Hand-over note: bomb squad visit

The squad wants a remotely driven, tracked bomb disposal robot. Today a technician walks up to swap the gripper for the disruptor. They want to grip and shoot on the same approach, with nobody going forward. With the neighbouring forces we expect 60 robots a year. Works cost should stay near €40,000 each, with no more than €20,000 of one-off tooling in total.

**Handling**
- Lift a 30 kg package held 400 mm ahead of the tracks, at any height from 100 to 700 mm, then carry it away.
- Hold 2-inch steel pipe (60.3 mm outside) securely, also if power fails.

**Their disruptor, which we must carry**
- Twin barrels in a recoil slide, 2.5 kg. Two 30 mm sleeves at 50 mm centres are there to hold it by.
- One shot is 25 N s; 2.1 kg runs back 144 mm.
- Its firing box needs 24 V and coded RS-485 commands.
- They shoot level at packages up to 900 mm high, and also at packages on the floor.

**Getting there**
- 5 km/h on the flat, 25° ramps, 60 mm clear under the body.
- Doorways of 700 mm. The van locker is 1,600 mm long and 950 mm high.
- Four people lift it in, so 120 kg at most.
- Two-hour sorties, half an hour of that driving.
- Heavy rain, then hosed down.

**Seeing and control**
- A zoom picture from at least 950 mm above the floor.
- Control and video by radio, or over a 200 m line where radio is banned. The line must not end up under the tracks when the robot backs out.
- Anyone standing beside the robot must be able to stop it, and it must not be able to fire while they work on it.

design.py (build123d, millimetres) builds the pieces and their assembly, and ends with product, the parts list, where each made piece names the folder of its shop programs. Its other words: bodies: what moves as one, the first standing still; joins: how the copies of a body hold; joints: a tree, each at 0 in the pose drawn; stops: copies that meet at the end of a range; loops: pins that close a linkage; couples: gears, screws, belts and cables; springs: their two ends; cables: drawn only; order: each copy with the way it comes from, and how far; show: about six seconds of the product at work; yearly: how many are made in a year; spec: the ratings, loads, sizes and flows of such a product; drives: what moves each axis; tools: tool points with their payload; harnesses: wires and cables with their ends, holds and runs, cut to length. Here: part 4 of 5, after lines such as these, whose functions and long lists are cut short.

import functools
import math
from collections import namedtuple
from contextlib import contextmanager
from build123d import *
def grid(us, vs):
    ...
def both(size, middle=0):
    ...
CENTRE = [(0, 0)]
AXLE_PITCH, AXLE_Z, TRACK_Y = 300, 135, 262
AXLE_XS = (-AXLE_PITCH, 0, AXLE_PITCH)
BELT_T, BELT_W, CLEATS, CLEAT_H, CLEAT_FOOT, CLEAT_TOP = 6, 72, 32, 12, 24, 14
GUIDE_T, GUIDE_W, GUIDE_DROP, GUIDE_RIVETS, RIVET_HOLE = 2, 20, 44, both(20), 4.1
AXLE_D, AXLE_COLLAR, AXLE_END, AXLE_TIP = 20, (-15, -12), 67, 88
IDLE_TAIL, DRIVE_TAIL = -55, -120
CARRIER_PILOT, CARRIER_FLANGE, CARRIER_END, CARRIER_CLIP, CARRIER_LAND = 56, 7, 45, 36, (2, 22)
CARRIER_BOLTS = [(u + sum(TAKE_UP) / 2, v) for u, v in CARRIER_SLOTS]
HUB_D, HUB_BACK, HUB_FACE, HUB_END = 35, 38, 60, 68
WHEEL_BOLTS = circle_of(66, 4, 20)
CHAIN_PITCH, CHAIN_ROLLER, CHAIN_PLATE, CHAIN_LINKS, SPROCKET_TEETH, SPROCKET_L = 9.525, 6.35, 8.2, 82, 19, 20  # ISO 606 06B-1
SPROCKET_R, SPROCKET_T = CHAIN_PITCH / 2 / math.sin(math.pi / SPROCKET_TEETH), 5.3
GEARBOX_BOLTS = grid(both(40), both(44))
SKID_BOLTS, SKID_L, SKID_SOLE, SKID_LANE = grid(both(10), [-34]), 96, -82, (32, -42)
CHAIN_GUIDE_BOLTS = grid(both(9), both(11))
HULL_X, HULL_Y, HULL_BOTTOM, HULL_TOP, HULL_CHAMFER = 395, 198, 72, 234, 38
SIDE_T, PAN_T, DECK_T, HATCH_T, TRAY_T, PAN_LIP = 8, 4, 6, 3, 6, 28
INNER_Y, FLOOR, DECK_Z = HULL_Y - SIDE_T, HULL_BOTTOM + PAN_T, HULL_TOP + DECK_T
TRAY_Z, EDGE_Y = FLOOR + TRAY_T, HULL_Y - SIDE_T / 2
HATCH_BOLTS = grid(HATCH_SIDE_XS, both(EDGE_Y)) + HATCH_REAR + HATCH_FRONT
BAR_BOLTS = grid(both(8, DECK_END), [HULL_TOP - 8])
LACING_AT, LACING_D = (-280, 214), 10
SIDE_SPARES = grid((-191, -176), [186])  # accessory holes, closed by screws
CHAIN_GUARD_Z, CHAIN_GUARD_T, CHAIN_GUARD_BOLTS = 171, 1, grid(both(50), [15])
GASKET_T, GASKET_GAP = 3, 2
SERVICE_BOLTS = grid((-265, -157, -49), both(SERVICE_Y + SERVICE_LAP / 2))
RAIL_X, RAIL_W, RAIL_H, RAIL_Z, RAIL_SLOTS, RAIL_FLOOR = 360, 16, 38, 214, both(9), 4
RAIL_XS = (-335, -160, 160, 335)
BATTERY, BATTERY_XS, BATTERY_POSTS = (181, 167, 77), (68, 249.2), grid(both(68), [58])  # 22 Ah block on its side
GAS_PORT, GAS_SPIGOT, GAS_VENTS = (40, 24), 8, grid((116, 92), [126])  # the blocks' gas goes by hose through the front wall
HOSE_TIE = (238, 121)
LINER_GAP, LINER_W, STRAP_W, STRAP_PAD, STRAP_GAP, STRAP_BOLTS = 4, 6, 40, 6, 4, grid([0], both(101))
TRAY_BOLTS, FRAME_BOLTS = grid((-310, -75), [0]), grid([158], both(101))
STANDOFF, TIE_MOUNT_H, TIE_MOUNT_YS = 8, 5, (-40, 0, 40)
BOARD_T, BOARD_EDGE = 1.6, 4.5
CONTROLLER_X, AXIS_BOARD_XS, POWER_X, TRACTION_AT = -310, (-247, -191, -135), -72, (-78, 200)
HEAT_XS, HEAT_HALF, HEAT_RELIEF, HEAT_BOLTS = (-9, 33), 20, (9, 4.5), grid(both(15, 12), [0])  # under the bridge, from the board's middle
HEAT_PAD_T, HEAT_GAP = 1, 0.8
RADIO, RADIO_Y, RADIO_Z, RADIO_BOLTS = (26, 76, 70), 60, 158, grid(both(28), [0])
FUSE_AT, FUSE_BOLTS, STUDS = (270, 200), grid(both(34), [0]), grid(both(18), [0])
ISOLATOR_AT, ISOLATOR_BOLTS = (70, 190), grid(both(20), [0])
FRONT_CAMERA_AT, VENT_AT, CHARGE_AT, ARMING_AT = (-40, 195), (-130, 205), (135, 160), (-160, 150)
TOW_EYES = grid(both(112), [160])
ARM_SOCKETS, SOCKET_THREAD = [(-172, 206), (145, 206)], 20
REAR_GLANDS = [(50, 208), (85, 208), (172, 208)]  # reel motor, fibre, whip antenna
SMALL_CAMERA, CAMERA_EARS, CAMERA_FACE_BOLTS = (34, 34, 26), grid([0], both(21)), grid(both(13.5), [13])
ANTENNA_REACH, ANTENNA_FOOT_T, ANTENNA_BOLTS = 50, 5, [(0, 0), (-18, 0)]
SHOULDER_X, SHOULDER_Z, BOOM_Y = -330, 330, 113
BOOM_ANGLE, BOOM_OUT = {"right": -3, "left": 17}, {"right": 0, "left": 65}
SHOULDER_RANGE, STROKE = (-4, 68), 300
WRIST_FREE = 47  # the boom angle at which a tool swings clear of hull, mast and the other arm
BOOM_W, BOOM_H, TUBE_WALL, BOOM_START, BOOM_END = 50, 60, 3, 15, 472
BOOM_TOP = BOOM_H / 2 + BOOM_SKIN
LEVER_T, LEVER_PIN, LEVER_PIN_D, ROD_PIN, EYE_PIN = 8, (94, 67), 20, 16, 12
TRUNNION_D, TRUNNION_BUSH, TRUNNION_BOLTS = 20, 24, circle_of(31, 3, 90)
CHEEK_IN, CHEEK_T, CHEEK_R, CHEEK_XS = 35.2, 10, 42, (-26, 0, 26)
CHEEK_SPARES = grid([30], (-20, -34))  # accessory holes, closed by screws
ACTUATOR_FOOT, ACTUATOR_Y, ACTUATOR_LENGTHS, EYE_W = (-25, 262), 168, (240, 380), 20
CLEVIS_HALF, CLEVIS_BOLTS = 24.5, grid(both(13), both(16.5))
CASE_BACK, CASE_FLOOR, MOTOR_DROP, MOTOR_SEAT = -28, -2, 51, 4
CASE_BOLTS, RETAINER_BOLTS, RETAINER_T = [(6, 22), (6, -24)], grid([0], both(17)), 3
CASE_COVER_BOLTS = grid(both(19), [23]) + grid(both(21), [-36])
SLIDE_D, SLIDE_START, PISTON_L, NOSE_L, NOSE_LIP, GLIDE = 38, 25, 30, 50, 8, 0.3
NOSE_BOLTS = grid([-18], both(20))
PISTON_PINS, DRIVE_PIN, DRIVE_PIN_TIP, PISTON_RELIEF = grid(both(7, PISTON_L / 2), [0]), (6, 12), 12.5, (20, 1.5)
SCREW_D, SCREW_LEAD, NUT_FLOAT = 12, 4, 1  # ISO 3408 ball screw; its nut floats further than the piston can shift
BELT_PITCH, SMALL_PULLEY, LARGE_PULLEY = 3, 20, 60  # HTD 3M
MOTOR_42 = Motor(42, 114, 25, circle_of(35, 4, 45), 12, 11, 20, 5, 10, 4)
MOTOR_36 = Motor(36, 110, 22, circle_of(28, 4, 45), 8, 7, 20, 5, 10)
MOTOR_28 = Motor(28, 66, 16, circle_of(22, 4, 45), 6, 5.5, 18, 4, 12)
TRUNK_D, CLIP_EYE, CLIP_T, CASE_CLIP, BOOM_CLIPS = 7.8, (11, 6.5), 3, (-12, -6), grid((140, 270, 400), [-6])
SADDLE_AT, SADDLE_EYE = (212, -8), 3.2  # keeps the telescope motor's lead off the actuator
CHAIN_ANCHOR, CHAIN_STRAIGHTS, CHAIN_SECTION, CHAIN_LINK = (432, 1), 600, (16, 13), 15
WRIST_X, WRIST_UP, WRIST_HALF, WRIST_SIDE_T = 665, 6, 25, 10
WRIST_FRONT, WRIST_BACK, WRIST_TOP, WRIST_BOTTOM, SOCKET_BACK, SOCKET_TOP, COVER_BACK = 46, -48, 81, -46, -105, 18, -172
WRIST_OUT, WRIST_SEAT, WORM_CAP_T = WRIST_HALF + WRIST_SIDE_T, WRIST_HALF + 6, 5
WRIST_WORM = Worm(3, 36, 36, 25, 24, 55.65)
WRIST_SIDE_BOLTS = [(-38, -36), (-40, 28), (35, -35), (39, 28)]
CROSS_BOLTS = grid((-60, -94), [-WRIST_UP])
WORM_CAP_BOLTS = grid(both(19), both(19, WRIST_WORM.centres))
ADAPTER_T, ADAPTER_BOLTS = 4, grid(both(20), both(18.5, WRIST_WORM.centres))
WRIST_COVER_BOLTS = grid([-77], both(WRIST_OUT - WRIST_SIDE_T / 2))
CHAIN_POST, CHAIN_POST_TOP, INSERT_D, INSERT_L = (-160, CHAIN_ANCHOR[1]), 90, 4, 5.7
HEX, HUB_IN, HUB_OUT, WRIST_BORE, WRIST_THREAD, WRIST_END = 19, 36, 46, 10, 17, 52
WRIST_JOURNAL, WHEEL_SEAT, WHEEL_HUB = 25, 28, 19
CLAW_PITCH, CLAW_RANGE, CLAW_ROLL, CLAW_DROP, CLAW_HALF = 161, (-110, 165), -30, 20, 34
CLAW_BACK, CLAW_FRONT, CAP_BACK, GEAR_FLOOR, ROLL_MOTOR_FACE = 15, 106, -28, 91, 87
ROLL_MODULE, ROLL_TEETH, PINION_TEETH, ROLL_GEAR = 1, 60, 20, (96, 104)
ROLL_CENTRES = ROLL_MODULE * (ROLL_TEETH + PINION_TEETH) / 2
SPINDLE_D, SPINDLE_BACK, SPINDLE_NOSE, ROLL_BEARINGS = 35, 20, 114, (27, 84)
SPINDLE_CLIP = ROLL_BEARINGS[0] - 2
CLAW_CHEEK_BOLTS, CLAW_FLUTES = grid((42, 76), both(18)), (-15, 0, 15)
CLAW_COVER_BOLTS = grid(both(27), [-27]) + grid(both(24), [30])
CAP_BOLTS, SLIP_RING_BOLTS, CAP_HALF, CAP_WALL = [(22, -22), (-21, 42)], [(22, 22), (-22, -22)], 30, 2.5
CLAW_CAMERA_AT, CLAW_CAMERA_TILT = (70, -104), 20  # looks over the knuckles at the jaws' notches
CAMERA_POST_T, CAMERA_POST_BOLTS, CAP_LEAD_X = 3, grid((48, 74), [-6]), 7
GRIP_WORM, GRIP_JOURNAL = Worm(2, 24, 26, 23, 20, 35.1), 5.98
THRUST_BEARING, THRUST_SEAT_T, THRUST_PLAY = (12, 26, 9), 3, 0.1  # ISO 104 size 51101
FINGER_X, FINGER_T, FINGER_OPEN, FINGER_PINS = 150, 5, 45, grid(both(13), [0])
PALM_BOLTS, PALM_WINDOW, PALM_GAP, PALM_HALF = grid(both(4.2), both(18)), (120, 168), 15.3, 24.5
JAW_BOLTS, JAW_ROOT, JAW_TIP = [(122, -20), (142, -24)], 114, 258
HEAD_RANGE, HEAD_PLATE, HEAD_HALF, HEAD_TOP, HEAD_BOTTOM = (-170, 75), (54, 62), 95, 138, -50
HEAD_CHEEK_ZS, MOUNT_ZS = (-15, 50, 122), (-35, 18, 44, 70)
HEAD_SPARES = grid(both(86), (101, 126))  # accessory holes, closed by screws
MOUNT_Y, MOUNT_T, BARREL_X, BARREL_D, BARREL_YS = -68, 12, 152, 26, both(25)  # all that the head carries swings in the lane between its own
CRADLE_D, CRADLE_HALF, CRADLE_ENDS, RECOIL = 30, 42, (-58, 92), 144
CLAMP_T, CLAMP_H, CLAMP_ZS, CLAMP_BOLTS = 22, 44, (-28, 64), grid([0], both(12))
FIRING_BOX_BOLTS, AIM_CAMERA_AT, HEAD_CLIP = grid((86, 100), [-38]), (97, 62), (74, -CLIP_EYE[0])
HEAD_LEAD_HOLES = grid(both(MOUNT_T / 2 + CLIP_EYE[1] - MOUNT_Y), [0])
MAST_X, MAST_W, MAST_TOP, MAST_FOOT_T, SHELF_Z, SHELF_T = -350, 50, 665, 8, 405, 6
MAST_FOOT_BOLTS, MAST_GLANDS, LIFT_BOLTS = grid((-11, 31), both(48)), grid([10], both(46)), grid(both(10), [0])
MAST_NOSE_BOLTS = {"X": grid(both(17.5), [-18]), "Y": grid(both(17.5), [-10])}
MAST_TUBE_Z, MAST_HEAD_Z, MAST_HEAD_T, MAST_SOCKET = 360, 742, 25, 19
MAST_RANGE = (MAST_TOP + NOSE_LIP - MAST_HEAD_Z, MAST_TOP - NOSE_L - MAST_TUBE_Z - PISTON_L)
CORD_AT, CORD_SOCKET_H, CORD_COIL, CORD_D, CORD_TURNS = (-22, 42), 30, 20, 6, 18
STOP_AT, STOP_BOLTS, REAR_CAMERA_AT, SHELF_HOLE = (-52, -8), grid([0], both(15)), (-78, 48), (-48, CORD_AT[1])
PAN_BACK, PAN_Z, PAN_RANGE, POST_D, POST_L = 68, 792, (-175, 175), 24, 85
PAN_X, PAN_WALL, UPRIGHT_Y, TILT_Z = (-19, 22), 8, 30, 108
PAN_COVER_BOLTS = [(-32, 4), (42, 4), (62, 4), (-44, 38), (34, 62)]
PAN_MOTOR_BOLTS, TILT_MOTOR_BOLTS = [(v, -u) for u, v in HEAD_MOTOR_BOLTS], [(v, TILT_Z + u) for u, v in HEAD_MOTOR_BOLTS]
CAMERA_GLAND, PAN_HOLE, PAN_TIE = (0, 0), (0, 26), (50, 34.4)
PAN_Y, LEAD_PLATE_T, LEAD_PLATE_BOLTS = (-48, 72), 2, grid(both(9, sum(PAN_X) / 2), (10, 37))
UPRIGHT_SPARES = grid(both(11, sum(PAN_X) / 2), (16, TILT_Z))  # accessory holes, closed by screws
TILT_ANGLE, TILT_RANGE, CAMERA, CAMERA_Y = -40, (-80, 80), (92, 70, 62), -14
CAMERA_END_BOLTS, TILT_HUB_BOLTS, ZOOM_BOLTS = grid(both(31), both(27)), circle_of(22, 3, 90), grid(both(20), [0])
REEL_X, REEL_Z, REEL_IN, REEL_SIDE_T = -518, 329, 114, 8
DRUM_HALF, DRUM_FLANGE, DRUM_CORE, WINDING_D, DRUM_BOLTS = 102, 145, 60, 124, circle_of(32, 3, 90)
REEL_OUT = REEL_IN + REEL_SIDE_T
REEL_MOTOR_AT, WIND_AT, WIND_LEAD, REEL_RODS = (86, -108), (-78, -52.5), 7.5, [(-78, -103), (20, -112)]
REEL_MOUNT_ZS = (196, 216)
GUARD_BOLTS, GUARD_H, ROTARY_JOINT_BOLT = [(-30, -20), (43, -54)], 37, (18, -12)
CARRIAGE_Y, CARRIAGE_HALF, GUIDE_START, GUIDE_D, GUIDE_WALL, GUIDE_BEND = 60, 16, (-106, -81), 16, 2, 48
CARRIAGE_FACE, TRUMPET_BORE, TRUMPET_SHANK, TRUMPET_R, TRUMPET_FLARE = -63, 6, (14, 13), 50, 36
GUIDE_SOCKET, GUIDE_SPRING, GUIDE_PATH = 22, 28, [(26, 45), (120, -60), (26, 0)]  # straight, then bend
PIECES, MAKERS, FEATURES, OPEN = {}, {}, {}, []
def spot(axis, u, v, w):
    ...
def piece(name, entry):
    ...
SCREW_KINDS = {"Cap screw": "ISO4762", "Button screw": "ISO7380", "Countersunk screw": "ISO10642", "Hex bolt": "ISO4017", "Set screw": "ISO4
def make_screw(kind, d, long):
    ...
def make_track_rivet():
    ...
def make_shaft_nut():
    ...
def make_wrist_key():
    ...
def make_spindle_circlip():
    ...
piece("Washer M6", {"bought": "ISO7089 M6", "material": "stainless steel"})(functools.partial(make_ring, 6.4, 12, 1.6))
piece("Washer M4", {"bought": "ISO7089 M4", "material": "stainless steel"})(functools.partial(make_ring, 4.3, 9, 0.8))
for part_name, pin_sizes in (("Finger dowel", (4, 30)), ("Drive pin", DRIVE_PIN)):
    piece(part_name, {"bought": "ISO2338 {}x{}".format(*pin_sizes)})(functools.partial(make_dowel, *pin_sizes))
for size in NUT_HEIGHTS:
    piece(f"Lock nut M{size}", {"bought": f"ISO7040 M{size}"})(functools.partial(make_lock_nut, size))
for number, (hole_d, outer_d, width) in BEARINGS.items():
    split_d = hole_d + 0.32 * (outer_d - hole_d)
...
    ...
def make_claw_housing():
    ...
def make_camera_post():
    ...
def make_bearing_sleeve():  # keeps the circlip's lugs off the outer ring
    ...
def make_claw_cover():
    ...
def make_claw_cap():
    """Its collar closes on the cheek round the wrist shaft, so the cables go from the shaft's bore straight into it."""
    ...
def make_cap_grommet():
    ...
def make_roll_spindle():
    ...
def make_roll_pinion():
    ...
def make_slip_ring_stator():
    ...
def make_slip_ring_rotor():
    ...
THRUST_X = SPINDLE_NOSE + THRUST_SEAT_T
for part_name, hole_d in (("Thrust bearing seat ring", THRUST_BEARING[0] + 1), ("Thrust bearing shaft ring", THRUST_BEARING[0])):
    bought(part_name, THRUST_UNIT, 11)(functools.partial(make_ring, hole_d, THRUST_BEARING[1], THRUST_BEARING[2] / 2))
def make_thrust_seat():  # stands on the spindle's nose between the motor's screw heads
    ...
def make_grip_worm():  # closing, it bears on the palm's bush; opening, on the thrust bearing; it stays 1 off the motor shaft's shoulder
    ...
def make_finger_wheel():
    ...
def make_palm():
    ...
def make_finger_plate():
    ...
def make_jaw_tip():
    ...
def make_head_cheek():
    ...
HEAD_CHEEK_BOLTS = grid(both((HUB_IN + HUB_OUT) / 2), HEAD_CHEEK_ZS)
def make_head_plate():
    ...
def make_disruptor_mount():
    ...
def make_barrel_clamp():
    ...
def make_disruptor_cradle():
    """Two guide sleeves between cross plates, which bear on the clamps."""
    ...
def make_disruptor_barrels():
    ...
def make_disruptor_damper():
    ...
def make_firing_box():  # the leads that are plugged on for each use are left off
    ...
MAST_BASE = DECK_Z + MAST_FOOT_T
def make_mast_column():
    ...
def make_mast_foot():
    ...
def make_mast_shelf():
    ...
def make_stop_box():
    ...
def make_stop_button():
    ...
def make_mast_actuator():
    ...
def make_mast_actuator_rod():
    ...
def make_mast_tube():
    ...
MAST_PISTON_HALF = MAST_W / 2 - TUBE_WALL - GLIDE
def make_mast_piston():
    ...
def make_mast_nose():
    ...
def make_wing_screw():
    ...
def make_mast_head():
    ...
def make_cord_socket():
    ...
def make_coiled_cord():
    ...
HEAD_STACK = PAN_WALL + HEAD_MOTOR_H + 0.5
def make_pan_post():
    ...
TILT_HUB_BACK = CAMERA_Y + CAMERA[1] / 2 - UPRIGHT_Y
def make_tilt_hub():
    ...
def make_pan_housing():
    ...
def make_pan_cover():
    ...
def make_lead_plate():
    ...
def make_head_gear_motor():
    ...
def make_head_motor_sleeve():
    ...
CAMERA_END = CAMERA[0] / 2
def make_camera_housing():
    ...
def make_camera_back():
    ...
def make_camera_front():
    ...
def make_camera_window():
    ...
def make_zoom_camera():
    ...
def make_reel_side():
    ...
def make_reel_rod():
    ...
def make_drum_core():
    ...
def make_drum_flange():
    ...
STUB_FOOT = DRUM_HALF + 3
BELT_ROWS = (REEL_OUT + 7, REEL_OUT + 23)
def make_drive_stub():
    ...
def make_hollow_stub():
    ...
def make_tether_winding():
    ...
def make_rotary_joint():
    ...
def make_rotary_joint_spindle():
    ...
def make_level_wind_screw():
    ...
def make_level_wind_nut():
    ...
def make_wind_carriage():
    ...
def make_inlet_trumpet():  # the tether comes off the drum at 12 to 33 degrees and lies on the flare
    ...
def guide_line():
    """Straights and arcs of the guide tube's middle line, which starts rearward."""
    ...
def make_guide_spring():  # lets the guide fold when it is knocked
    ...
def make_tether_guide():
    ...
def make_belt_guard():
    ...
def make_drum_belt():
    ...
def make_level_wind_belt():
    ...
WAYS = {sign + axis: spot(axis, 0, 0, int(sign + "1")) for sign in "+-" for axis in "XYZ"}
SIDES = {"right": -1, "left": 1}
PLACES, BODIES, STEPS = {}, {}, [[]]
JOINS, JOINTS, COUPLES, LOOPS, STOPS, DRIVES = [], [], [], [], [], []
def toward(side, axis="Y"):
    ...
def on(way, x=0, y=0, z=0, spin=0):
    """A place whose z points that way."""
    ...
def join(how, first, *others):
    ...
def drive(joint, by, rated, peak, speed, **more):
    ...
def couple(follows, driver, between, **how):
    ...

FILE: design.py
class Link:
    """A body, and the frame in which its pieces are placed."""

    def __init__(self, body, frame=Location()):
        self.body, self.frame = body, frame
        BODIES.setdefault(body, [])

    def at(self, x=0, y=0, z=0):
        return [round(v, 4) for v in (self.frame * Pos(x, y, z)).position]

    def way(self, way):
        return [round(v, 7) for v in (self.frame * Pos(WAYS[way] if isinstance(way, str) else Vector(way).normalized())).position - self.frame.position]

    def part(self, place):
        return Link(self.body, self.frame * place)

    def joint(self, name, kind, place, axis, limits=None, **more):
        moving = Link(name, self.frame * place)
        JOINTS.append({"name": name, "type": kind, "on": self.body, "moves": name, "at": moving.at(), "axis": moving.way(axis), **({"range": list(limits)} if limits else {}), **more})
        return moving

    def copy(self, make, place=Location()):
        name = make if isinstance(make, str) else make.piece
        PLACES.setdefault(name, []).append(self.frame * place)
        BODIES[self.body].append(f"{name}-{len(PLACES[name])}")
        return BODIES[self.body][-1]

    def step(self, copies, way, travel=60, **more):
        STEPS[-1].append({"put": list(copies), **({"from": self.way(way), "travel": travel} if way else {}), **more})
        return copies

    def put(self, make, way, *places, **more):
        copies = self.step([self.copy(make, place) for place in places or [Location()]], way, **more)
        return copies[0] if len(copies) == 1 else copies

    def row(self, make, way, spots, w, spin=0, **more):
        return self.put(make, way, *[on(way, *spot(way[1], u, v, w), spin) for u, v in spots], **more)

    def screws(self, kind, d, long, way, spots, w, room=4):
        name = f"{kind} M{d}x{long}"
        if name not in PIECES:
            piece(name, {"bought": f"{SCREW_KINDS[kind]} M{d}x{long}", "material": "stainless steel"})(functools.partial(make_screw, kind, d, long))
        return self.row(name, way, spots, w, travel=long + room)

    def bearing(self, number, turning, place, travel=30):
        """The outer ring on this body, the inner one on the other."""
        seat = self.part(place)
        return seat.step([Link(turning.body, seat.frame).copy(f"Bearing {number} inner ring"), seat.copy(f"Bearing {number} outer ring")], "+Z", travel)

    def within(self, other):
        return Link(self.body, other.frame)

    @contextmanager
    def group(self, name, way, travel=80, **more):
        STEPS.append([])
        yield
        steps = STEPS.pop()
        STEPS[-1].append({"group": name, "steps": steps})
        self.step(["@" + name], way, travel, **more)


def seated(shaft, housing, *bearings):
    for inner, outer in bearings:
        join("press", inner, shaft)
        join("press", outer, housing)


def from_pose(limits, now):
    return [limit - now for limit in limits]


# Every screw in metal has medium thread locker, which also seals those that pass a wall; it is not drawn
# The deck, bearing carriers, mast foot and actuator, wall fittings and the housings' covers are bedded in flange sealant; it is not drawn
CAP, BUTTON, SUNK, BOLT, GRUB = SCREW_KINDS
chassis = Link("chassis")


def build_hull():
    pan = chassis.put(make_hull_pan, None)
    for side, make in ((-1, make_right_side_plate), (1, make_left_side_plate)):
        join("weld", pan, chassis.put(make, toward(side), Pos(0, side * EDGE_Y, 0)))  # TIG
    for side in (-1, 1):
        for x in both(AXLE_PITCH / 2):
            chassis.put(make_track_skid, toward(side), Pos(x, side * HULL_Y, AXLE_Z) * Rot(0, 0, 90 - 90 * side))
            chassis.screws(CAP, 6, 30, toward(-side), shifted(SKID_BOLTS, x, AXLE_Z), side * INNER_Y)
    chassis.row(make_tow_eye, "-X", TOW_EYES, -HULL_X)
    chassis.row("Lock nut M8", "+X", TOW_EYES, PAN_T - HULL_X)


def build_running_gear(name, side):
    stations, wheels, sprockets = [], [], []
    for x, joint in zip(AXLE_XS, ("drive", "middle wheel", "front wheel")):
        station = chassis.part(on(toward(side), x, side * HULL_Y, AXLE_Z))
        wheel = station.joint(f"{name} {joint}", "hinge", Rot(0, 0, 90 * side * (1 if x else -1)), toward(side, "Z"))
        with station.group(f"{name} {joint} carrier", "+Z"):
            carrier = station.put(make_bearing_carrier, None)
            bearings = [station.bearing("6204", wheel, on("-Z", z=CARRIER_LAND[0]))]
            wheel.put(make_axle_spacer, "+Z")
            bearings.append(station.bearing("6204", wheel, Pos(0, 0, CARRIER_LAND[1])))
            join("snap", station.put("Carrier circlip", "+Z", Pos(0, 0, CARRIER_CLIP + 0.05)), carrier)
            join("press", station.put("Hub seal", "+Z", Pos(0, 0, HUB_BACK)), carrier)
        station.row("Washer M6", "+Z", CARRIER_BOLTS, CARRIER_FLANGE, travel=10)
        station.screws(CAP, 6, 16, "+Z", CARRIER_BOLTS, CARRIER_FLANGE + 1.6)
        make, tail, key = (make_drive_axle, DRIVE_TAIL, 90) if x < 0 else (make_idler_axle, IDLE_TAIL, 32)
        with wheel.group(f"{name} {joint} axle", "-Z", 100):
            shaft = wheel.put(make, None)
            join("press", shaft, wheel.put(f"Key 6x{key}", "+X", Pos(0, 0, (tail + AXLE_COLLAR[0]) / 2)))
        seated(shaft, carrier, *bearings)
        wheel.row("Hub shim", "+Z", CENTRE, HUB_BACK - 2)
        join("press", shaft, wheel.put("Key 6x22", "+X", Pos(0, 0, HUB_KEY_AT), travel=4))
        rows = [make_sprocket] if x < 0 else [make_sprocket_spacer if x else make_sprocket, make_sprocket]
        sprockets.append([wheel.put(part, "-Z", Pos(0, 0, AXLE_COLLAR[0] - SPROCKET_L * k), travel=110) for k, part in enumerate(rows, 1)])
        stations.append(station)
        wheels.append(wheel)
    for row, (end, guide) in enumerate(((0, make_rear_chain_guide), (2, make_front_chain_guide))):
        x, y = AXLE_XS[end] / 2, side * (HULL_Y + AXLE_COLLAR[0] - SPROCKET_L * (row + 1) + SPROCKET_T / 2)
        chassis.put(guide, toward(-side), Pos(x, side * INNER_Y, AXLE_Z) * Rot(0, 0, 90 - 90 * side))
        chassis.screws(BUTTON, 5, 20, toward(side), shifted(CHAIN_GUIDE_BOLTS, x, AXLE_Z), side * HULL_Y)
        chain = chassis.put(make_roller_chain, None, on("-Y", x, y, AXLE_Z) if row else on("+Y", x, y, AXLE_Z, 180), in_place="opened")
        couple(wheels[row + 1].body, wheels[row].body, (sprockets[row + 1][row], sprockets[row][row]), belt=chain)
    rear = stations[0]
    rear.put(make_motor_post, "-Z", *[Pos(u, v, 0) for u, v in GEARBOX_BOLTS])
    motor = rear.step([rear.copy(make_drive_gear_motor), wheels[0].copy(make_drive_output_sleeve)], "-Z", 90)
    rear.screws(CAP, 6, 60, "+Z", GEARBOX_BOLTS, 0)
    drive(wheels[0].body, motor, 36, 72, 780, brake=True)
    for wheel, tail in zip(wheels, (DRIVE_TAIL, IDLE_TAIL, IDLE_TAIL)):
        wheel.row("Axle washer", "-Z", CENTRE, tail, travel=10)
        wheel.screws(BOLT, 8, 16, "-Z", CENTRE, tail - 3)
    return wheels


def build_track(name, side, wheels):
    chassis.screws(SUNK, 4, 16, toward(side), BAR_BOLTS + [LACING_AT], side * HULL_Y)
    chassis.screws(BUTTON, 4, 8, toward(side), SIDE_SPARES, side * HULL_Y)
    chassis.put(make_side_rail, toward(side), Pos(0, side * HULL_Y, RAIL_Z) * Rot(0, 0, 90 - 90 * side))
    chassis.screws(CAP, 4, 12, toward(side), grid(RAIL_XS, [RAIL_Z + RAIL_SLOTS[0]]), side * (HULL_Y + RAIL_FLOOR))
    for wheel in wheels:
        wheel.put(make_wheel_hub, "+Z")
        wheel.row("Wheel washer", "+Z", CENTRE, HUB_END)
        wheel.row("Lock nut M12", "+Z", CENTRE, HUB_END + 5)
    track = chassis.part(on("-Y", 0, side * TRACK_Y, AXLE_Z))
    # The belt is riveted on the bench and goes on with its three wheels, whose tyres are flat until they are inflated to tension it
    with chassis.group(f"{name} track", toward(side), 120):
        carcass = track.put(make_track_carcass, None)
        join("overmould", track.put(make_track, "+Z", travel=80), carcass)
        for place in GUIDE_PLACES:
            seat = track.part(place)
            strip = seat.put(make_backing_strip, None, path=[[long * v for v in seat.way(way)] for way, long in (("-Z", 10), ("+X", BELT_W))])
            horn = seat.put(make_track_guide, "+Z")
            for rivet in seat.row(make_track_rivet, "+Z", grid(GUIDE_RIVETS, [0]), GUIDE_T, travel=15):
                join("stake", rivet, strip, horn)
        for wheel in wheels:
            wheel.step([wheel.copy(make, Pos(0, 0, TRACK_Y - HULL_Y)) for make in (make_rim, make_tyre)], "+Z", 90)
    for wheel in wheels:
        wheel.screws(BOLT, 8, 20, "+Z", WHEEL_BOLTS, HUB_END)


def fit_board(make, place):
    seat = chassis.part(place)
    seat.row(make_standoff, "+Z", board_holes(make.piece), 0, travel=10)
    seat.put(make, "+Z", Pos(0, 0, STANDOFF), travel=30)
    seat.screws(BUTTON, 3, 6, "+Z", board_holes(make.piece), STANDOFF + BOARD_T, room=22)


def build_electrics():
    for make, bolts in ((make_board_tray, TRAY_BOLTS), (make_battery_frame, FRAME_BOLTS)):
        chassis.put(make, "+Z", Pos(0, 0, FLOOR), travel=170)
        chassis.screws(BUTTON, 4, 10, "-Z", bolts, HULL_BOTTOM)
    join("glue", "Battery frame-1", chassis.put(make_battery_liner, "+Z", Pos(0, 0, FLOOR), travel=170))
    chassis.row(make_vent_plug, "+X", [VENT_AT], HULL_X)
    chassis.row(make_gas_vent, "+X", GAS_VENTS, HULL_X)
    for make, y in ((make_radio, -RADIO_Y), (make_fibre_converter, RADIO_Y)):
        chassis.put(make, "+X", Pos(PAN_T - HULL_X, y, RADIO_Z), travel=40)
        chassis.screws(BUTTON, 4, 12, "-X", shifted(RADIO_BOLTS, y, RADIO_Z), -HULL_X)


def build_supply():
    for make, x in [(make_controller_board, CONTROLLER_X), *[(make_axis_board, x) for x in AXIS_BOARD_XS], (make_power_board, POWER_X)]:
        fit_board(make, Pos(x, 0, TRAY_Z))
    for side in (-1, 1):
        chassis.put(make_chain_guard, toward(-side), Pos(TRACTION_AT[0], side * INNER_Y, CHAIN_GUARD_Z) * Rot(0, 0, 90 - 90 * side), travel=8)
        chassis.screws(BUTTON, 3, 8, toward(-side), shifted(CHAIN_GUARD_BOLTS, TRACTION_AT[0], CHAIN_GUARD_Z), side * (INNER_Y - CHAIN_GUARD_T))
        wall = chassis.part(on(toward(-side), TRACTION_AT[0], side * INNER_Y, TRACTION_AT[1]))
        block = wall.put(make_heat_block, "+Z", travel=20)
        wall.screws(SUNK, 3, 14, "+Z", HEAT_BOLTS, STANDOFF - HEAT_GAP)
        join("glue", block, *wall.row(make_gap_pad, "+Z", grid([0], both(HEAT_HALF - 7.5)), STANDOFF - (HEAT_GAP + HEAT_PAD_T) / 2, travel=10))
        fit_board(make_traction_board, wall.frame)
    chassis.put(make_fuse_holder, "-Y", on("-Y", FUSE_AT[0], INNER_Y, FUSE_AT[1]))
    chassis.screws(CAP, 4, 12, "-Y", shifted(FUSE_BOLTS, *FUSE_AT), INNER_Y - 5)
    chassis.put(make_main_switch, "-X", on("+X", HULL_X - PAN_T, *ISOLATOR_AT))
    chassis.screws(BUTTON, 4, 12, "+X", shifted(ISOLATOR_BOLTS, *ISOLATOR_AT), HULL_X)
    y, z = FRONT_CAMERA_AT[0], FRONT_CAMERA_AT[1] - SMALL_CAMERA[2] / 2
    chassis.put(make_small_camera, "-X", Pos(HULL_X - PAN_T - SMALL_CAMERA[0] / 2, y, z))
    chassis.screws(BUTTON, 3, 10, "+X", shifted(CAMERA_FACE_BOLTS, y, z), HULL_X)
    for x in BATTERY_XS:
        chassis.put(make_battery, "+Z", Pos(x, 0, FLOOR), travel=170)
        cushion = chassis.put(make_strap_pad, "+Z", Pos(x, 0, FLOOR + BATTERY[2] + STRAP_GAP), travel=90)
        strap = chassis.put(make_battery_strap, "+Z", Pos(x, 0, TRAY_Z), travel=170)
        join("glue", strap, cushion, *chassis.row(make_tie_mount, "+Z", grid([x], TIE_MOUNT_YS), FLOOR + BATTERY[2] + STRAP_GAP + 2))
        chassis.row("Washer M4", "+Z", shifted(STRAP_BOLTS, x, 0), TRAY_Z + 2, travel=10)
        chassis.screws(BUTTON, 4, 8, "+Z", shifted(STRAP_BOLTS, x, 0), TRAY_Z + 2.8)
    join("glue", "Hull pan-1", chassis.row(make_tie_mount, "+Z", [HOSE_TIE], FLOOR))
    for fitting, hole in zip((make_arm_socket, make_arm_socket, make_arming_switch, "Lead gland", make_fibre_coupler, "Coax gland"), ARM_SOCKETS + [ARMING_AT] + REAR_GLANDS):
        chassis.row(fitting, "-X", [hole], -HULL_X)
    chassis.row(make_charge_socket, "+X", [CHARGE_AT], HULL_X)
    chassis.put(make_cross_bar, "+Z")
    chassis.put(make_lacing_bar, "+Z", Pos(LACING_AT[0], 0, LACING_AT[1]))


def fit_pulley(link, make, way, place):
    wheel = link.put(make, way, place)
    link.part(place).screws(GRUB, 4, 5, "+X", CENTRE, MOTOR_36.flat - MOTOR_36.shaft / 2 + 5, room=24)
    return wheel


def build_reel():
    frame = chassis.part(Pos(REEL_X, 0, REEL_Z))
    feed = WIND_LEAD * SMALL_PULLEY / LARGE_PULLEY / 360
    travel = from_pose(both(REEL_IN - 1 - CARRIAGE_HALF), CARRIAGE_Y)
    drum = frame.joint("reel", "hinge", Location(), "+Y", [round(end / feed) for end in travel])  # endless; the range is one layer of tether, after which the level wind reverses
    rotor = frame.joint("reel motor", "hinge", Pos(REEL_MOTOR_AT[0], 0, REEL_MOTOR_AT[1]), "+Y")
    wind = frame.joint("level wind", "hinge", Pos(WIND_AT[0], 0, WIND_AT[1]), "+Y")
    slide = frame.joint("carriage", "slide", Pos(0, CARRIAGE_Y, 0), "+Y", travel)
    bushes = {}

    def reel_side(side, way):
        plate = frame.put(make_reel_side, way, Pos(0, side * (REEL_IN + REEL_SIDE_T / 2), 0))
        bushes[side] = frame.row("Reel bush", toward(-side), CENTRE + [WIND_AT], side * REEL_IN)
        join("press", plate, *bushes[side])

    with frame.group("reel unit", "-X"):
        reel_side(-1, None)
        motor = frame.step([frame.within(rotor).copy(make_reel_gear_motor, on("-Y", y=-REEL_IN, spin=-90)), rotor.copy(make_reel_motor_shaft, on("-Y", y=-REEL_IN))], "+Y")
        frame.screws(BUTTON, 3, 14, "-Y", shifted(MOTOR_36.bolts, *REEL_MOTOR_AT), -REEL_OUT)
        frame.put(make_reel_rod, "+Y", *[Pos(x, 0, z) for x, z in REEL_RODS])
        with frame.group("drum", "+Y", 280):
            core = drum.put(make_drum_core, None, on("+Y"))
            for side, make in ((-1, make_drive_stub), (1, make_hollow_stub)):
                end = drum.part(on(toward(side), spin=90 - 90 * side))
                end.put(make_drum_flange, "+Z", Pos(0, 0, DRUM_HALF))
                end.put(make, "+Z")
                end.screws(BUTTON, 4, 16, "+Z", DRUM_BOLTS, STUB_FOOT + 4)
            join("linked", drum.put(make_tether_winding, None, on("+Y"), in_place="wound"), core)
        with frame.group("level winder", "+Y", 280):
            carriage = slide.put(make_wind_carriage, None)
            nut, screw = slide.step([slide.copy(make_level_wind_nut, on("-Y", WIND_AT[0], 0, WIND_AT[1])), wind.copy(make_level_wind_screw, on("-Y"))], "-Y", 100)
            join("press", nut, carriage)
            join("glue", slide.row(make_inlet_trumpet, "+X", [(0, GUIDE_START[1])], CARRIAGE_FACE), carriage)
            spout, (bend, mouth) = slide.part(Pos(GUIDE_START[0] - GUIDE_SOCKET - GUIDE_SPRING, 0, GUIDE_START[1])), guide_line()[-1]
            spring = slide.put(make_guide_spring, "-X", on("-X", GUIDE_START[0], 0, GUIDE_START[1]))
            join("glue", spout.put(make_tether_guide, "-X"), spring, spout.part(Plane(mouth, z_dir=mouth - bend).location).put("Guide eyelet", "+Z"))
            slide.screws(GRUB, 5, 8, "-Y", [(GUIDE_START[0] - 12, GUIDE_START[1])], -CARRIAGE_HALF)
        with frame.group("left reel side", "+Y"):
            reel_side(1, None)
        for side in (-1, 1):
            frame.screws(BUTTON, 5, 16, toward(side), REEL_RODS, side * REEL_OUT)
        rotary = frame.step([link.copy(make, Pos(0, REEL_OUT, 0)) for link, make in ((frame, make_rotary_joint), (drum, make_rotary_joint_spindle))], "+Y")
        join("press", rotary[1], "Hollow stub-1")
        frame.screws(BUTTON, 4, 10, "+Y", [ROTARY_JOINT_BOLT], REEL_OUT + 3)
        first = fit_pulley(rotor, make_slip_pulley, "-Y", on("+Y", y=-BELT_ROWS[0]))
        middle = [fit_pulley(drum, make_small_pulley, "-Y", on("-Y", y=-row, spin=180)) for row in BELT_ROWS]
        last = fit_pulley(wind, make_large_pulley, "-Y", on("+Y", y=-BELT_ROWS[1]))
        belts = [frame.put(make, None, Pos(0, -row, 0), in_place="wound") for make, row in zip((make_drum_belt, make_level_wind_belt), BELT_ROWS)]  # slid on with their pulleys
        frame.put(make_belt_guard, "-Y", Pos(0, -REEL_OUT, 0))
        frame.screws(CAP, 4, 45, "-Y", GUARD_BOLTS, -REEL_OUT - GUARD_H)
    chassis.screws(CAP, 5, 16, "+X", grid(both(REEL_IN + REEL_SIDE_T / 2), REEL_MOUNT_ZS), PAN_T - HULL_X, room=PAN_LIP)
    couple(rotor.body, drum.body, (first, middle[0]), belt=belts[0])
    couple(wind.body, drum.body, (last, middle[1]), belt=belts[1])
    couple(slide.body, wind.body, (nut, screw), ratio=WIND_LEAD / 360, unit=True)
    drive(drum.body, motor, 0.3, 0.3, 3600)  # what the clutch passes; 1.9 m/s on the bare core
    return frame, slide


def build_boom(name, side):
    tower = chassis.part(Pos(SHOULDER_X, side * BOOM_Y, SHOULDER_Z))
    boom = tower.joint(f"{name} shoulder", "hinge", Rot(0, -BOOM_ANGLE[name], 0), "-Y", from_pose(SHOULDER_RANGE, BOOM_ANGLE[name]), after={f"{name} telescope": 200})  # so that a folded tool clears the mast
    travel = from_pose((0, STROKE), BOOM_OUT[name])
    slide = boom.joint(f"{name} telescope", "slide", Pos(SLIDE_START + BOOM_OUT[name], 0, 0), "+X", travel)
    spindle = boom.joint(f"{name} lead screw", "hinge", Location(), "+X")
    rotor = boom.joint(f"{name} telescope motor", "hinge", Pos(0, 0, -MOTOR_DROP) * Rot(180, 0, 0), "+X")
    belt_x = BOOM_START - 24
    with tower.group(f"{name} boom", "+Z", 120):
        case = boom.put(make_belt_case, None)
        bearings = [boom.bearing("708", spindle, on("+X", BOOM_START - 7 * k)) for k in (2, 1)]
        boom.put(make_bearing_retainer, "+X")
        boom.screws(BUTTON, 4, 10, "+X", RETAINER_BOLTS, BOOM_START + RETAINER_T)
        nut, screw = boom.step([slide.copy(make_lead_nut), spindle.copy(make_lead_screw, on("+X"))], "+X")
        seated(screw, case, *bearings)
        pinned = slide.put(make_slide_tube, "+X", travel=350), slide.put(make_boom_piston, "+X", travel=SLIDE_L + 10)
        for up in (-1, 1):
            for dowel in slide.row("Drive pin", toward(up, "Z"), PISTON_PINS, up * DRIVE_PIN_TIP, travel=20):
                join("press", dowel, *pinned)
        with boom.group(f"{name} telescope motor", "+X"):
            motor = boom.step([boom.within(rotor).copy(make_belt_gear_motor, on("-X", MOTOR_SEAT)), rotor.copy(make_belt_motor_shaft, on("-X", MOTOR_SEAT))], None)
            pulleys = [fit_pulley(rotor, make_small_pulley, "-X", on("+X", belt_x))]
        boom.screws(BUTTON, 3, 12, "-X", shifted(MOTOR_36.bolts, 0, -MOTOR_DROP), CASE_FLOOR)
        pulleys.append(spindle.put(make_small_pulley, "-X", on("+X", belt_x)))
        spindle.row("Lock nut M8", "-X", CENTRE, belt_x - 6)
        belt = boom.put(make_telescope_belt, None, Pos(belt_x, 0, 0), in_place="wound")  # slid on with the screw's pulley
        boom.put(make_belt_case_cover, "-X")
        boom.screws(BUTTON, 3, 8, "-X", CASE_COVER_BOLTS, CASE_BACK - 2)
        with boom.group(f"{name} boom weldment", "+X", 760):
            tube = boom.put(make_boom, None)
            plates = {s: boom.put(make_lever_plate, toward(s), Pos(0, s * (LEVER_OUT - LEVER_T / 2), 0)) for s in (-1, 1)}
            join("weld", tube, *plates.values())  # TIG
            for s, plate in plates.items():
                join("press", boom.row("Shoulder bush", toward(s), CENTRE, s * LEVER_OUT), plate)
        boom.put(make_boom_nose, "+X", Pos(BOOM_END, 0, 0), travel=300)
        pin = boom.part(on(toward(side), LEVER_PIN[0], 0, LEVER_PIN[1]))
        pin.put(make_lever_pin, "+Z", travel=80)
        pin.row("Pin washer", "-Z", CENTRE, PIN_TAIL)
        pin.screws(BUTTON, 6, 10, "-Z", CENTRE, PIN_TAIL - 2)
        boom.row("Cable clip", "+Z", [CASE_CLIP] + BOOM_CLIPS, BOOM_TOP, spin=180)
        boom.screws(BUTTON, 3, 10, "+Z", [CASE_CLIP], BOOM_TOP + CLIP_T)
        boom.screws(BUTTON, 3, 8, "+Z", BOOM_CLIPS, BOOM_TOP + CLIP_T)
        join("glue", tube, boom.row(make_saddle_clip, "-Y", [SADDLE_AT], -BOOM_W / 2, spin=-90))
        for s in (-1, 1):
            boom.screws(SUNK, 4, 16, toward(s), CASE_BOLTS, s * LEVER_OUT)
            boom.screws(BUTTON, 4, 12, toward(s), shifted(NOSE_BOLTS, BOOM_END, 0), s * BOOM_W / 2)
            tower.put(make_outer_cheek if s == side else make_inner_cheek, toward(s), Pos(0, s * (CHEEK_IN + CHEEK_T / 2), 0))
            pivot = tower.part(on(toward(s), y=s * (CHEEK_IN + CHEEK_T), spin=90 + 90 * s))
            pivot.put(make_trunnion, "+Z")
            pivot.screws(BUTTON, 5, 12, "+Z", TRUNNION_BOLTS, 3)
        tower.screws(BUTTON, 4, 8, toward(side), CHEEK_SPARES, side * (CHEEK_IN + CHEEK_T))
    chassis.screws(CAP, 6, 20, "-Z", [(x, y) for x, y in TOWER_BOLTS if y * side > 0], HULL_TOP)
    couple(spindle.body, slide.body, (screw, nut), ratio=-360 / SCREW_LEAD, unit=True)
    couple(rotor.body, spindle.body, pulleys, belt=belt)
    STOPS.extend({"joint": slide.body, "at": end, "between": [nut, screw]} for end in travel)
    drive(slide.body, motor, 1300, 1900, 20, brake=True)  # 30 kg at full reach drags with 1100 N in the guides
    return boom, slide, pin


def build_actuator(name, side, boom, pin):
    foot = Vector(ACTUATOR_FOOT[0], side * ACTUATOR_Y, ACTUATOR_FOOT[1])
    reach = Vector(pin.at(z=ACTUATOR_Y - BOOM_Y)) - foot
    case = chassis.joint(f"{name} actuator", "hinge", Plane(foot, x_dir=reach, z_dir=(reach.Z, 0, -reach.X)).location, "+Y")
    rod = case.joint(f"{name} actuator rod", "slide", Pos(reach.length, 0, 0), "+X", from_pose(ACTUATOR_LENGTHS, round(reach.length, 2)))
    unit = chassis.step([case.copy(make_actuator_housing), rod.copy(make_actuator_rod)], toward(side))
    clevis = chassis.part(Pos(foot) * Rot(0, 0, 90 + 90 * side))  # its screw draws inboard, clear of the track, which frees the boom to be lifted by hand
    clevis.put(make_actuator_clevis, toward(-side, "X"))
    clevis.screws(CAP, 6, 16, "-Z", CLEVIS_BOLTS, HULL_TOP - foot.Z)
    clevis.row("Clevis screw", "+Y", CENTRE, -EYE_W / 2 - 0.3)
    join("snap", pin.row("Pin circlip", "+Z", CENTRE, PIN_CLIP + 0.05, travel=6), f"Lever pin-{(3 + side) // 2}")
    LOOPS.append({"between": [rod.body, boom.body], "at": rod.at(), "axis": [0, 1, 0]})
    drive(boom.body, unit, 460, 500, 5.5)  # with the boom down, where the load is greatest; the lever runs from 103 through 115 to 86
    return case


def build_wrist(name, pitch, limits):
    boom, slide, _ = booms[name]
    wrist = slide.part(Pos(WRIST_X - SLIDE_START, 0, WRIST_UP))
    out = wrist.joint(f"{name} wrist", "hinge", Rot(0, -pitch, 0), "-Y", from_pose(limits, pitch), after={f"{name} shoulder": WRIST_FREE - BOOM_ANGLE[name]})
    rotor = wrist.joint(f"{name} wrist worm", "hinge", on("+X", z=WRIST_WORM.centres, spin=WRIST_WORM.teeth * (pitch - 90) - 90), "+Z")
    wrist.put(make_tube_socket, "+X", travel=70)
    face = WRIST_BACK - ADAPTER_T

    def side_plate_with_bearing(side, make):
        return wrist.put(make, None), wrist.bearing("6905", out, on(toward(-side), y=side * WRIST_SEAT))

    with wrist.group(f"{name} wrist unit", "+X", 140):
        left = side_plate_with_bearing(1, make_left_wrist_side)
        frame = wrist.put(make_wrist_frame, "-Y")
        rear = wrist.bearing("7202", rotor, on("+X", WORM_SHOULDERS[0] - WORM_BEARING, 0, WRIST_WORM.centres), 90)
        with out.group(f"{name} wrist shaft", "-Y"):
            shaft = out.put(make_wrist_shaft, None, on("+Y"))
            join("press", out.put(make_wrist_key, "+X", on("+Y")), shaft)
            wheel = out.put(make_wrist_worm_wheel, "+Y", on("+Y"), travel=70)
            for side in (-1, 1):
                out.row(make_wheel_spacer, toward(side), CENTRE, side * WHEEL_HUB)
        with wrist.group(f"{name} wrist side", "-Y"):
            right = side_plate_with_bearing(-1, make_right_wrist_side)
        for side, (plate, rings) in ((-1, right), (1, left)):
            seated(shaft, plate, rings)
            wrist.screws(SUNK, 5, 20, toward(side), WRIST_SIDE_BOLTS, side * WRIST_OUT)
            join("press", wrist.row("Wrist seal", toward(side), CENTRE, side * (WRIST_SEAT + 0.3)), plate)  # over a fitting sleeve; until then its bore lets the anvil reach the inner ring
        worm = rotor.put(make_wrist_worm, "+Z", travel=95, lead=math.pi * WRIST_WORM.module, at=rotor.at())
        join("press", rear[1], frame)
        join("glue", rear[0], worm)  # retaining compound
        front = wrist.bearing("7202", rotor, on("+X", WORM_SHOULDERS[1], 0, WRIST_WORM.centres))
        wrist.put(make_worm_shim, "+X")
        seated(worm, wrist.put(make_worm_cap, "+X"), front)
        wrist.screws(BUTTON, 4, 14, "+X", WORM_CAP_BOLTS, WORM_CAP_SEAT + WORM_CAP_T)
        with wrist.group(f"{name} wrist motor", "-X"):
            wrist.put(make_motor_adapter, None)
            motor = wrist.step([wrist.copy(make_wrist_gear_motor, on("+X", face, 0, WRIST_WORM.centres, 90 - 90 * SIDES[name])), rotor.copy(make_wrist_motor_shaft, Pos(0, 0, face))], "-X")
            wrist.screws(BUTTON, 4, 10, "+X", shifted(MOTOR_42.bolts, *WORM_AXIS[0]), WRIST_BACK)
        wrist.screws(CAP, 4, 12, "-X", ADAPTER_BOLTS, face)
        join("press", wrist.put(f"{name.title()} wrist motor cover", "-X", travel=120), wrist.row(make_threaded_insert, "+Z", [CHAIN_POST], CHAIN_POST_TOP))  # melted in and held by its knurl
        wrist.screws(CAP, 4, 70, "+Z", WRIST_COVER_BOLTS, WRIST_TOP)
    wrist.screws(SUNK, 6, 70, "-Y", CROSS_BOLTS, -WRIST_OUT)
    boom.step([boom.copy(f"{name.title()} energy chain", Pos(*CHAIN_ANCHOR, BOOM_TOP)), wrist.copy(make_energy_chain_moving_run, Pos(*CHAIN_POST, CHAIN_POST_TOP))], "+Z")
    boom.screws(BUTTON, 3, 14, "+Z", [CHAIN_ANCHOR], BOOM_TOP + CLIP_T)
    wrist.screws(BUTTON, 3, 8, "+Z", [CHAIN_POST], CHAIN_POST_TOP + CLIP_T)
    couple(rotor.body, out.body, (worm, wheel), ratio=WRIST_WORM.teeth)
    drive(out.body, motor, 120, 170, 6.7)
    return wrist, out, shaft


def close_wrist(out):
    for side in (-1, 1):
        out.row(make_shaft_nut, toward(side), CENTRE, side * HUB_OUT, travel=7)

def build_claw(out, shaft):
    claw = out.part(Pos(0, HUB_OUT + CLAW_HALF, -CLAW_DROP))
    roll = claw.joint("claw roll", "hinge", Rot(CLAW_ROLL, 0, 0), "+X", after={"right shoulder": WRIST_FREE - BOOM_ANGLE["right"], out.body: -120})  # folded, the fingers lie beside the wrist
    rotor = claw.joint("roll motor", "hinge", on("+X", z=ROLL_CENTRES, spin=180 / PINION_TEETH), "+Z")
    screw = roll.joint("grip worm", "hinge", on("+X", FINGER_X, spin=-90), "+Z")
    grip_face, wheels = SPINDLE_NOSE - 4, []
    join("press", out.row("Shaft grommet", "+Y", CENTRE, WRIST_END - 8), shaft)  # the cables are potted in it with sealant
    with claw.group("claw", "+Y", 16):
        housing = claw.put(make_claw_housing, None)
        motor = claw.step([claw.copy(make_claw_gear_motor, on("+X", ROLL_MOTOR_FACE, 0, ROLL_CENTRES)), rotor.copy(make_claw_motor_shaft, Pos(0, 0, ROLL_MOTOR_FACE))], "-X", 100)
        claw.screws(BUTTON, 3, 10, "+X", shifted(MOTOR_28.bolts, 0, ROLL_CENTRES), GEAR_FLOOR)
        front = claw.bearing("6807", roll, on("+X", ROLL_BEARINGS[1]))
        with roll.group("roll spindle", "+X", 100):
            spindle = roll.put(make_roll_spindle, None, on("+X"))
            grip = roll.step([roll.copy(make_grip_gear_motor, on("+X", grip_face)), screw.copy(make_grip_motor_shaft, Pos(0, 0, grip_face - FINGER_X))], "-X", 120)
            roll.screws(BUTTON, 3, 10, "+X", MOTOR_28.bolts, SPINDLE_NOSE)
        seated(spindle, housing, front)
        rear = claw.bearing("6807", roll, on("-X", ROLL_BEARINGS[0] + 7))
        join("press", rear[1], housing)
        join("glue", rear[0], spindle)  # retaining compound
        roll.put(make_bearing_sleeve, "-X", on("+X"))
        join("snap", roll.row(make_spindle_circlip, "-X", CENTRE, SPINDLE_CLIP - 0.05), spindle)
        pinion = rotor.put(make_roll_pinion, "+Z")
        join("glue", pinion, motor[1])  # retaining compound; the flat carries the torque
        cover = claw.put(make_claw_cover, "+X")
        join("press", claw.row("Spindle seal", "+X", CENTRE, CLAW_FRONT + 2), cover)
        claw.screws(BUTTON, 3, 12, "+X", CLAW_COVER_BOLTS, CLAW_FRONT + 6)
        join("glue", claw.step([claw.copy(make_slip_ring_stator), roll.copy(make_slip_ring_rotor)], "-X", 20)[1], spindle)
        claw.screws(BUTTON, 4, 8, "-X", SLIP_RING_BOLTS, CLAW_BACK - 2)
        seat = roll.row(make_thrust_seat, "+X", CENTRE, SPINDLE_NOSE, spin=45)
        with screw.group("grip worm unit", "+Z", 60):
            worm = screw.put(make_grip_worm, None)
            rings = roll.step([roll.copy("Thrust bearing seat ring", on("+X", THRUST_X)), screw.copy("Thrust bearing shaft ring", Pos(0, 0, THRUST_X + THRUST_BEARING[2] / 2 - FINGER_X))], "-X")
        join("glue", seat, spindle, rings[0])  # retaining compound
        join("press", rings[1], worm)
        with roll.group("palm", "+X"):
            palm = roll.put(make_palm, None)
            join("press", roll.row("Worm bush", "-X", CENTRE, PALM_WINDOW[1]), palm)
        roll.screws(BUTTON, 4, 16, "+X", PALM_BOLTS, PALM_WINDOW[0])
        for name, flip in (("grip", 0), ("second finger", 180)):
            finger = roll.joint(name, "hinge", Rot(flip, 0, 0) * Pos(FINGER_X, 0, GRIP_WORM.centres), "-Y", (0, FINGER_OPEN))
            half = GRIP_WORM.face / 2
            with finger.group(f"{name} unit", "+Z"):
                wheels.append(finger.put(make_finger_wheel, None, on("+Y", spin=flip - 90)))
                dowels = finger.row("Finger dowel", "+Y", FINGER_PINS, -half - FINGER_T)
                join("press", wheels[-1], *dowels)
                for side in (-1, 1):
                    join("press", finger.put(make_finger_plate, toward(side), Pos(0, side * (half + FINGER_T / 2), 0)), *dowels)
                finger.put(make_jaw_tip, "+X")
                for side in (-1, 1):
                    finger.screws(BUTTON, 4, 14, toward(side), JAW_BOLTS, side * (half + FINGER_T))
        roll.row("Finger screw", "+Y", grid([FINGER_X], both(GRIP_WORM.centres)), -PALM_GAP)
        claw.put(make_camera_post, "-Z")
        claw.screws(BUTTON, 4, 10, "-Z", CAMERA_POST_BOLTS, -CLAW_HALF - CAMERA_POST_T)
        eye = claw.part(on("-Y", CLAW_CAMERA_AT[0], SMALL_CAMERA[2] / 2, CLAW_CAMERA_AT[1], CLAW_CAMERA_TILT))
        eye.put(make_small_camera, "+Z", travel=20)
        eye.screws(BUTTON, 3, 6, "+Z", CAMERA_EARS, 3)
        out.put(make_claw_cheek, "-Y")
        claw.screws(SUNK, 5, 20, "-Y", CLAW_CHEEK_BOLTS, HUB_IN - HUB_OUT - CLAW_HALF)
    out.put(make_shaft_collar, "-Y")
    close_wrist(out)
    join("glue", claw.put(make_cap_grommet, "-X", travel=10), housing)
    claw.put(make_claw_cap, "-X")
    claw.screws(CAP, 4, 50, "-X", CAP_BOLTS, CAP_BACK)
    couple(rotor.body, roll.body, (pinion, spindle), ratio=-ROLL_TEETH / PINION_TEETH)
    couple(screw.body, "grip", (worm, wheels[0]), ratio=-GRIP_WORM.teeth)
    couple("second finger", screw.body, (wheels[1], worm), ratio=-1 / GRIP_WORM.teeth)
    drive(roll.body, motor, 15, 22, 30, brake=True)
    drive("grip", grip, 44, 63, 3.9)  # both fingers together
    return claw, roll


def build_disruptor_head(head):
    for side in (-1, 1):
        head.put(make_head_cheek, toward(side), Pos(0, side * (HUB_IN + HUB_OUT) / 2, 0))
    close_wrist(head)
    with head.group("disruptor carrier", "+X"):
        join("press", head.put(make_head_plate, None), head.row("Plate grommet", "-X", HEAD_LEAD_HOLES[:1], HEAD_PLATE[0], travel=12))
        head.screws(BUTTON, 5, 8, "-X", HEAD_SPARES, HEAD_PLATE[0])
        mount = head.part(Pos(0, MOUNT_Y, 0))
        mount.put(make_disruptor_mount, "+X")
        mount.screws(CAP, 6, 20, "-X", grid([0], MOUNT_ZS), HEAD_PLATE[0])
        mount.put("Small cable clip", "-Y", on("-Y", HEAD_CLIP[0], -MOUNT_T / 2, HEAD_CLIP[1]))
        mount.screws(BUTTON, 3, 10, "-Y", [HEAD_CLIP], -MOUNT_T / 2 - CLIP_T)
    head.screws(CAP, 5, 18, "+X", HEAD_CHEEK_BOLTS, HEAD_PLATE[1])
    mount.put(make_firing_box, "-Z", Pos(0, MOUNT_T / 2, 0))
    mount.screws(BUTTON, 4, 20, "-Y", FIRING_BOX_BOLTS, -MOUNT_T / 2)
    sight = mount.part(on("+Y", AIM_CAMERA_AT[0], MOUNT_T / 2, AIM_CAMERA_AT[1], -90))
    sight.put(make_small_camera, "+Z")
    sight.screws(BUTTON, 3, 10, "+Z", CAMERA_EARS, 3)
    mount.put(make_barrel_clamp, "+X", *[Pos(BARREL_X, 0, z) * Rot(0, 0, 180) for z in CLAMP_ZS])
    recoil = mount.joint("recoil", "slide", Pos(BARREL_X, 0, 0), "+Z", (-RECOIL, 0), holds_by=["Disruptor cradle-1", "Disruptor damper-1"])
    cradle, barrels, _ = mount.step([mount.copy(make_disruptor_cradle, Pos(BARREL_X, 0, 0)), recoil.copy(make_disruptor_barrels), recoil.copy(make_disruptor_damper)], "+X")
    STOPS.extend({"joint": recoil.body, "at": end, "between": [barrels, cradle]} for end in (-RECOIL, 0))
    mount.put(make_barrel_clamp, "+X", *[Pos(BARREL_X, 0, z) for z in CLAMP_ZS])
    mount.screws(CAP, 6, 55, "+X", [s for z in CLAMP_ZS for s in shifted(CLAMP_BOLTS, 0, z)], BARREL_X + CLAMP_T)


def build_mast():
    mast = chassis.part(Pos(MAST_X, 0, 0))
    lift = mast.joint("mast", "slide", Location(), "+Z", MAST_RANGE)
    with mast.group("mast unit", "+Z", 300):
        foot = mast.put(make_mast_foot, None, Pos(0, 0, DECK_Z))
        column = mast.put(make_mast_column, "+Z", Pos(0, 0, MAST_TOP))
        join("weld", column, foot, mast.put(make_mast_shelf, "+Z", Pos(0, 0, SHELF_Z), travel=280))  # TIG
        join("press", "Mast shelf-1", *mast.row("Shelf grommet", "-Z", [STOP_AT, REAR_CAMERA_AT, SHELF_HOLE], SHELF_Z - SHELF_T, travel=10))
        unit = mast.step([mast.copy(make_mast_actuator, Pos(0, 0, MAST_BASE)), lift.copy(make_mast_actuator_rod, Pos(0, 0, MAST_HEAD_Z + MAST_SOCKET))], "+Z", 430)
        mast.screws(CAP, 4, 16, "-Z", LIFT_BOLTS, DECK_Z)
        with lift.group("mast slide", "+Z", 420):
            lift.put(make_mast_tube, None, Pos(0, 0, MAST_TUBE_Z))
            piston = lift.put(make_mast_piston, "-Z", Pos(0, 0, MAST_TUBE_Z))
            for side in (-1, 1):
                lift.screws(SUNK, 3, 6, toward(side), [(0, MAST_TUBE_Z + PISTON_L / 2)], side * MAST_PISTON_HALF)
        nose = mast.put(make_mast_nose, "+Z", Pos(0, 0, MAST_TOP), travel=160)
        for axis in "XY":
            for side in (-1, 1):
                mast.screws(BUTTON, 3, 10, toward(side, axis), shifted(MAST_NOSE_BOLTS[axis], 0, MAST_TOP), side * MAST_W / 2)
        top = lift.part(Pos(0, 0, MAST_HEAD_Z))
        head = top.put(make_mast_head, "+Z")
        top.screws(CAP, 8, 18, "+Z", CENTRE, MAST_HEAD_T)
        top.row(make_wing_screw, "-Y", [(0, MAST_SOCKET / 2)], -26, travel=14)
        mast.put(make_cord_socket, "+Z", Pos(*CORD_AT, SHELF_Z), travel=10)
        top.row(make_cord_socket, "-Z", [CORD_AT], 0, travel=10)
        mast.put(make_coiled_cord, "+Y", Pos(*CORD_AT, SHELF_Z + CORD_SOCKET_H))
        stop = mast.part(Pos(*STOP_AT, SHELF_Z))
        stop.step([stop.copy(make_stop_box), stop.copy(make_stop_button, on("-X", -22, 0, 28))], "+Z")
        stop.screws(BUTTON, 4, 14, "-Z", STOP_BOLTS, -SHELF_T)
        eye = mast.part(Pos(*REAR_CAMERA_AT, SHELF_Z) * Rot(0, 0, 180))
        eye.put(make_small_camera, "+Z")
        eye.screws(BUTTON, 3, 8, "+Z", CAMERA_EARS, 3)
        for gland, hole in zip(("Lead gland", make_mast_socket), MAST_GLANDS):
            mast.row(gland, "+Z", [hole], MAST_BASE, travel=10)
    mast.screws(CAP, 5, 14, "-Z", MAST_FOOT_BOLTS, HULL_TOP)
    STOPS.extend({"joint": lift.body, "at": end, "between": [part, nose]} for end, part in zip(MAST_RANGE, (head, piston)))
    drive(lift.body, unit, 300, 450, 20)
    return mast, lift


def build_camera_head(lift):
    post = lift.part(Pos(-PAN_BACK, 0, PAN_Z))
    pan = post.joint("pan", "hinge", Location(), "+Z", PAN_RANGE)
    tilt = pan.joint("tilt", "hinge", Pos(0, 0, TILT_Z) * Rot(0, -TILT_ANGLE, 0), "-Y", from_pose(TILT_RANGE, TILT_ANGLE))
    camera, wall = tilt.part(Pos(0, CAMERA_Y, 0)), UPRIGHT_Y + PAN_WALL
    with post.group("camera head", "+Z", 100):
        housing = pan.put(make_pan_housing, None)
        join("glue", housing, pan.row(make_tie_mount, "-X", [PAN_TIE], PAN_X[1] - 4))
        join("press", pan.put(make_lead_plate, "-Y"), pan.row("Head grommet", "-Y", [PAN_HOLE], PAN_Y[0] - LEAD_PLATE_T, travel=12))
        pan.screws(BUTTON, 3, 6, "-Y", LEAD_PLATE_BOLTS, PAN_Y[0] - LEAD_PLATE_T)
        pan.screws(BUTTON, 3, 6, "+Y", UPRIGHT_SPARES, PAN_Y[1])
        pan_motor = pan.step([link.copy(make, on("-Z", z=PAN_WALL, spin=90)) for link, make in ((post, make_head_motor_sleeve), (pan, make_head_gear_motor))], "-X")
        pan.screws(BUTTON, 3, 14, "-Z", PAN_MOTOR_BOLTS, 0)
        tilt_motor = pan.step([pan.copy(make_head_gear_motor, on("-Y", 0, wall, TILT_Z, 90)), tilt.copy(make_head_motor_sleeve, on("-Y", y=wall, spin=90))], "-X")
        pan.screws(BUTTON, 3, 14, "-Y", TILT_MOTOR_BOLTS, UPRIGHT_Y)
        with post.group("pan post", "-Z", 60):
            stem = post.put(make_pan_post, None, Rot(0, 0, -90))
            pan_rings = pan.bearing("6801", post, Location(), 40)
        join("press", post.row("Post grommet", "-Z", CENTRE, 10 - POST_L), stem)
        join("snap", post.row("Head circlip", "+Z", CENTRE, HEAD_STACK + 0.05, travel=5), stem)
        with tilt.group("camera", "-Y", 120):
            camera.put(make_camera_housing, None)
            axle_end = tilt.part(on("+Y", y=UPRIGHT_Y, spin=-90))
            hub = axle_end.put(make_tilt_hub, "+Z")
            axle_end.screws(BUTTON, 3, 8, "+Z", TILT_HUB_BOLTS, TILT_HUB_BACK + 4)
            tilt_rings = pan.bearing("6801", tilt, on("+Y", 0, UPRIGHT_Y, TILT_Z), 40)  # over an anvil in the empty housing
            camera.put(make_zoom_camera, "+X", travel=100)
            camera.screws(BUTTON, 3, 8, "-Z", ZOOM_BOLTS, -CAMERA[2] / 2)
            with camera.group("camera face", "+X"):
                join("glue", camera.put(make_camera_front, None), camera.put(make_camera_window, "-X"))
            camera.row("Coax gland", "-Y", [CAMERA_GLAND], -CAMERA[1] / 2)
        join("snap", axle_end.row("Head circlip", "+Z", CENTRE, HEAD_STACK + 0.05, travel=5), hub)
    for shaft, (inner, outer) in ((stem, pan_rings), (hub, tilt_rings)):
        join("press", inner, shaft)
        join("glue", outer, housing)  # retaining compound; the shoulder and the circlip hold the shaft endwise
    lift.screws(GRUB, 6, 8, "-X", [(0, MAST_HEAD_Z + MAST_HEAD_T / 2)], -PAN_BACK - POST_D / 2 - 7.98)
    camera.put(make_camera_back, "-X")
    for side in (-1, 1):
        camera.screws(BUTTON, 3, 8, toward(side, "X"), CAMERA_END_BOLTS, side * (CAMERA_END + 3))
    pan.put(make_pan_cover, "-X")
    pan.screws(BUTTON, 3, 8, "-X", PAN_COVER_BOLTS, PAN_X[0] - 2)
    drive(pan.body, pan_motor, 2, 4, 30)
    drive(tilt.body, tilt_motor, 2, 4, 30)
    return post, pan, camera


def fit_antenna(bracket, place, bolts, antenna, seat):
    foot = chassis.part(place)
    foot.put(bracket, "+Z", travel=20)
    foot.screws(BUTTON, 4, 10, "+Z", bolts, ANTENNA_FOOT_T)
    foot.put(antenna, "+Z", Pos(0, 0, ANTENNA_FOOT_T) * seat)


def close_hull():
    for gasket, cover, bolts, z in ((make_service_gasket, make_service_cover, SERVICE_BOLTS, DECK_Z), (make_hatch_gasket, make_battery_hatch, HATCH_BOLTS, HULL_TOP)):
        chassis.put(gasket, "+Z", Pos(0, 0, z + (GASKET_GAP - GASKET_T) / 2), travel=10)
        chassis.put(cover, "+Z", Pos(0, 0, z + GASKET_GAP), travel=10)
        chassis.row("Lid screw", "+Z", bolts, z, travel=15)  # the shoulders seat with the foam squeezed by a third


build_hull()
build_electrics()
axles = {side: build_running_gear(name, side) for name, side in SIDES.items()}
build_supply()
for side_name, hull_side in SIDES.items():
    build_track(side_name, hull_side, axles[hull_side])
reel, carriage = build_reel()
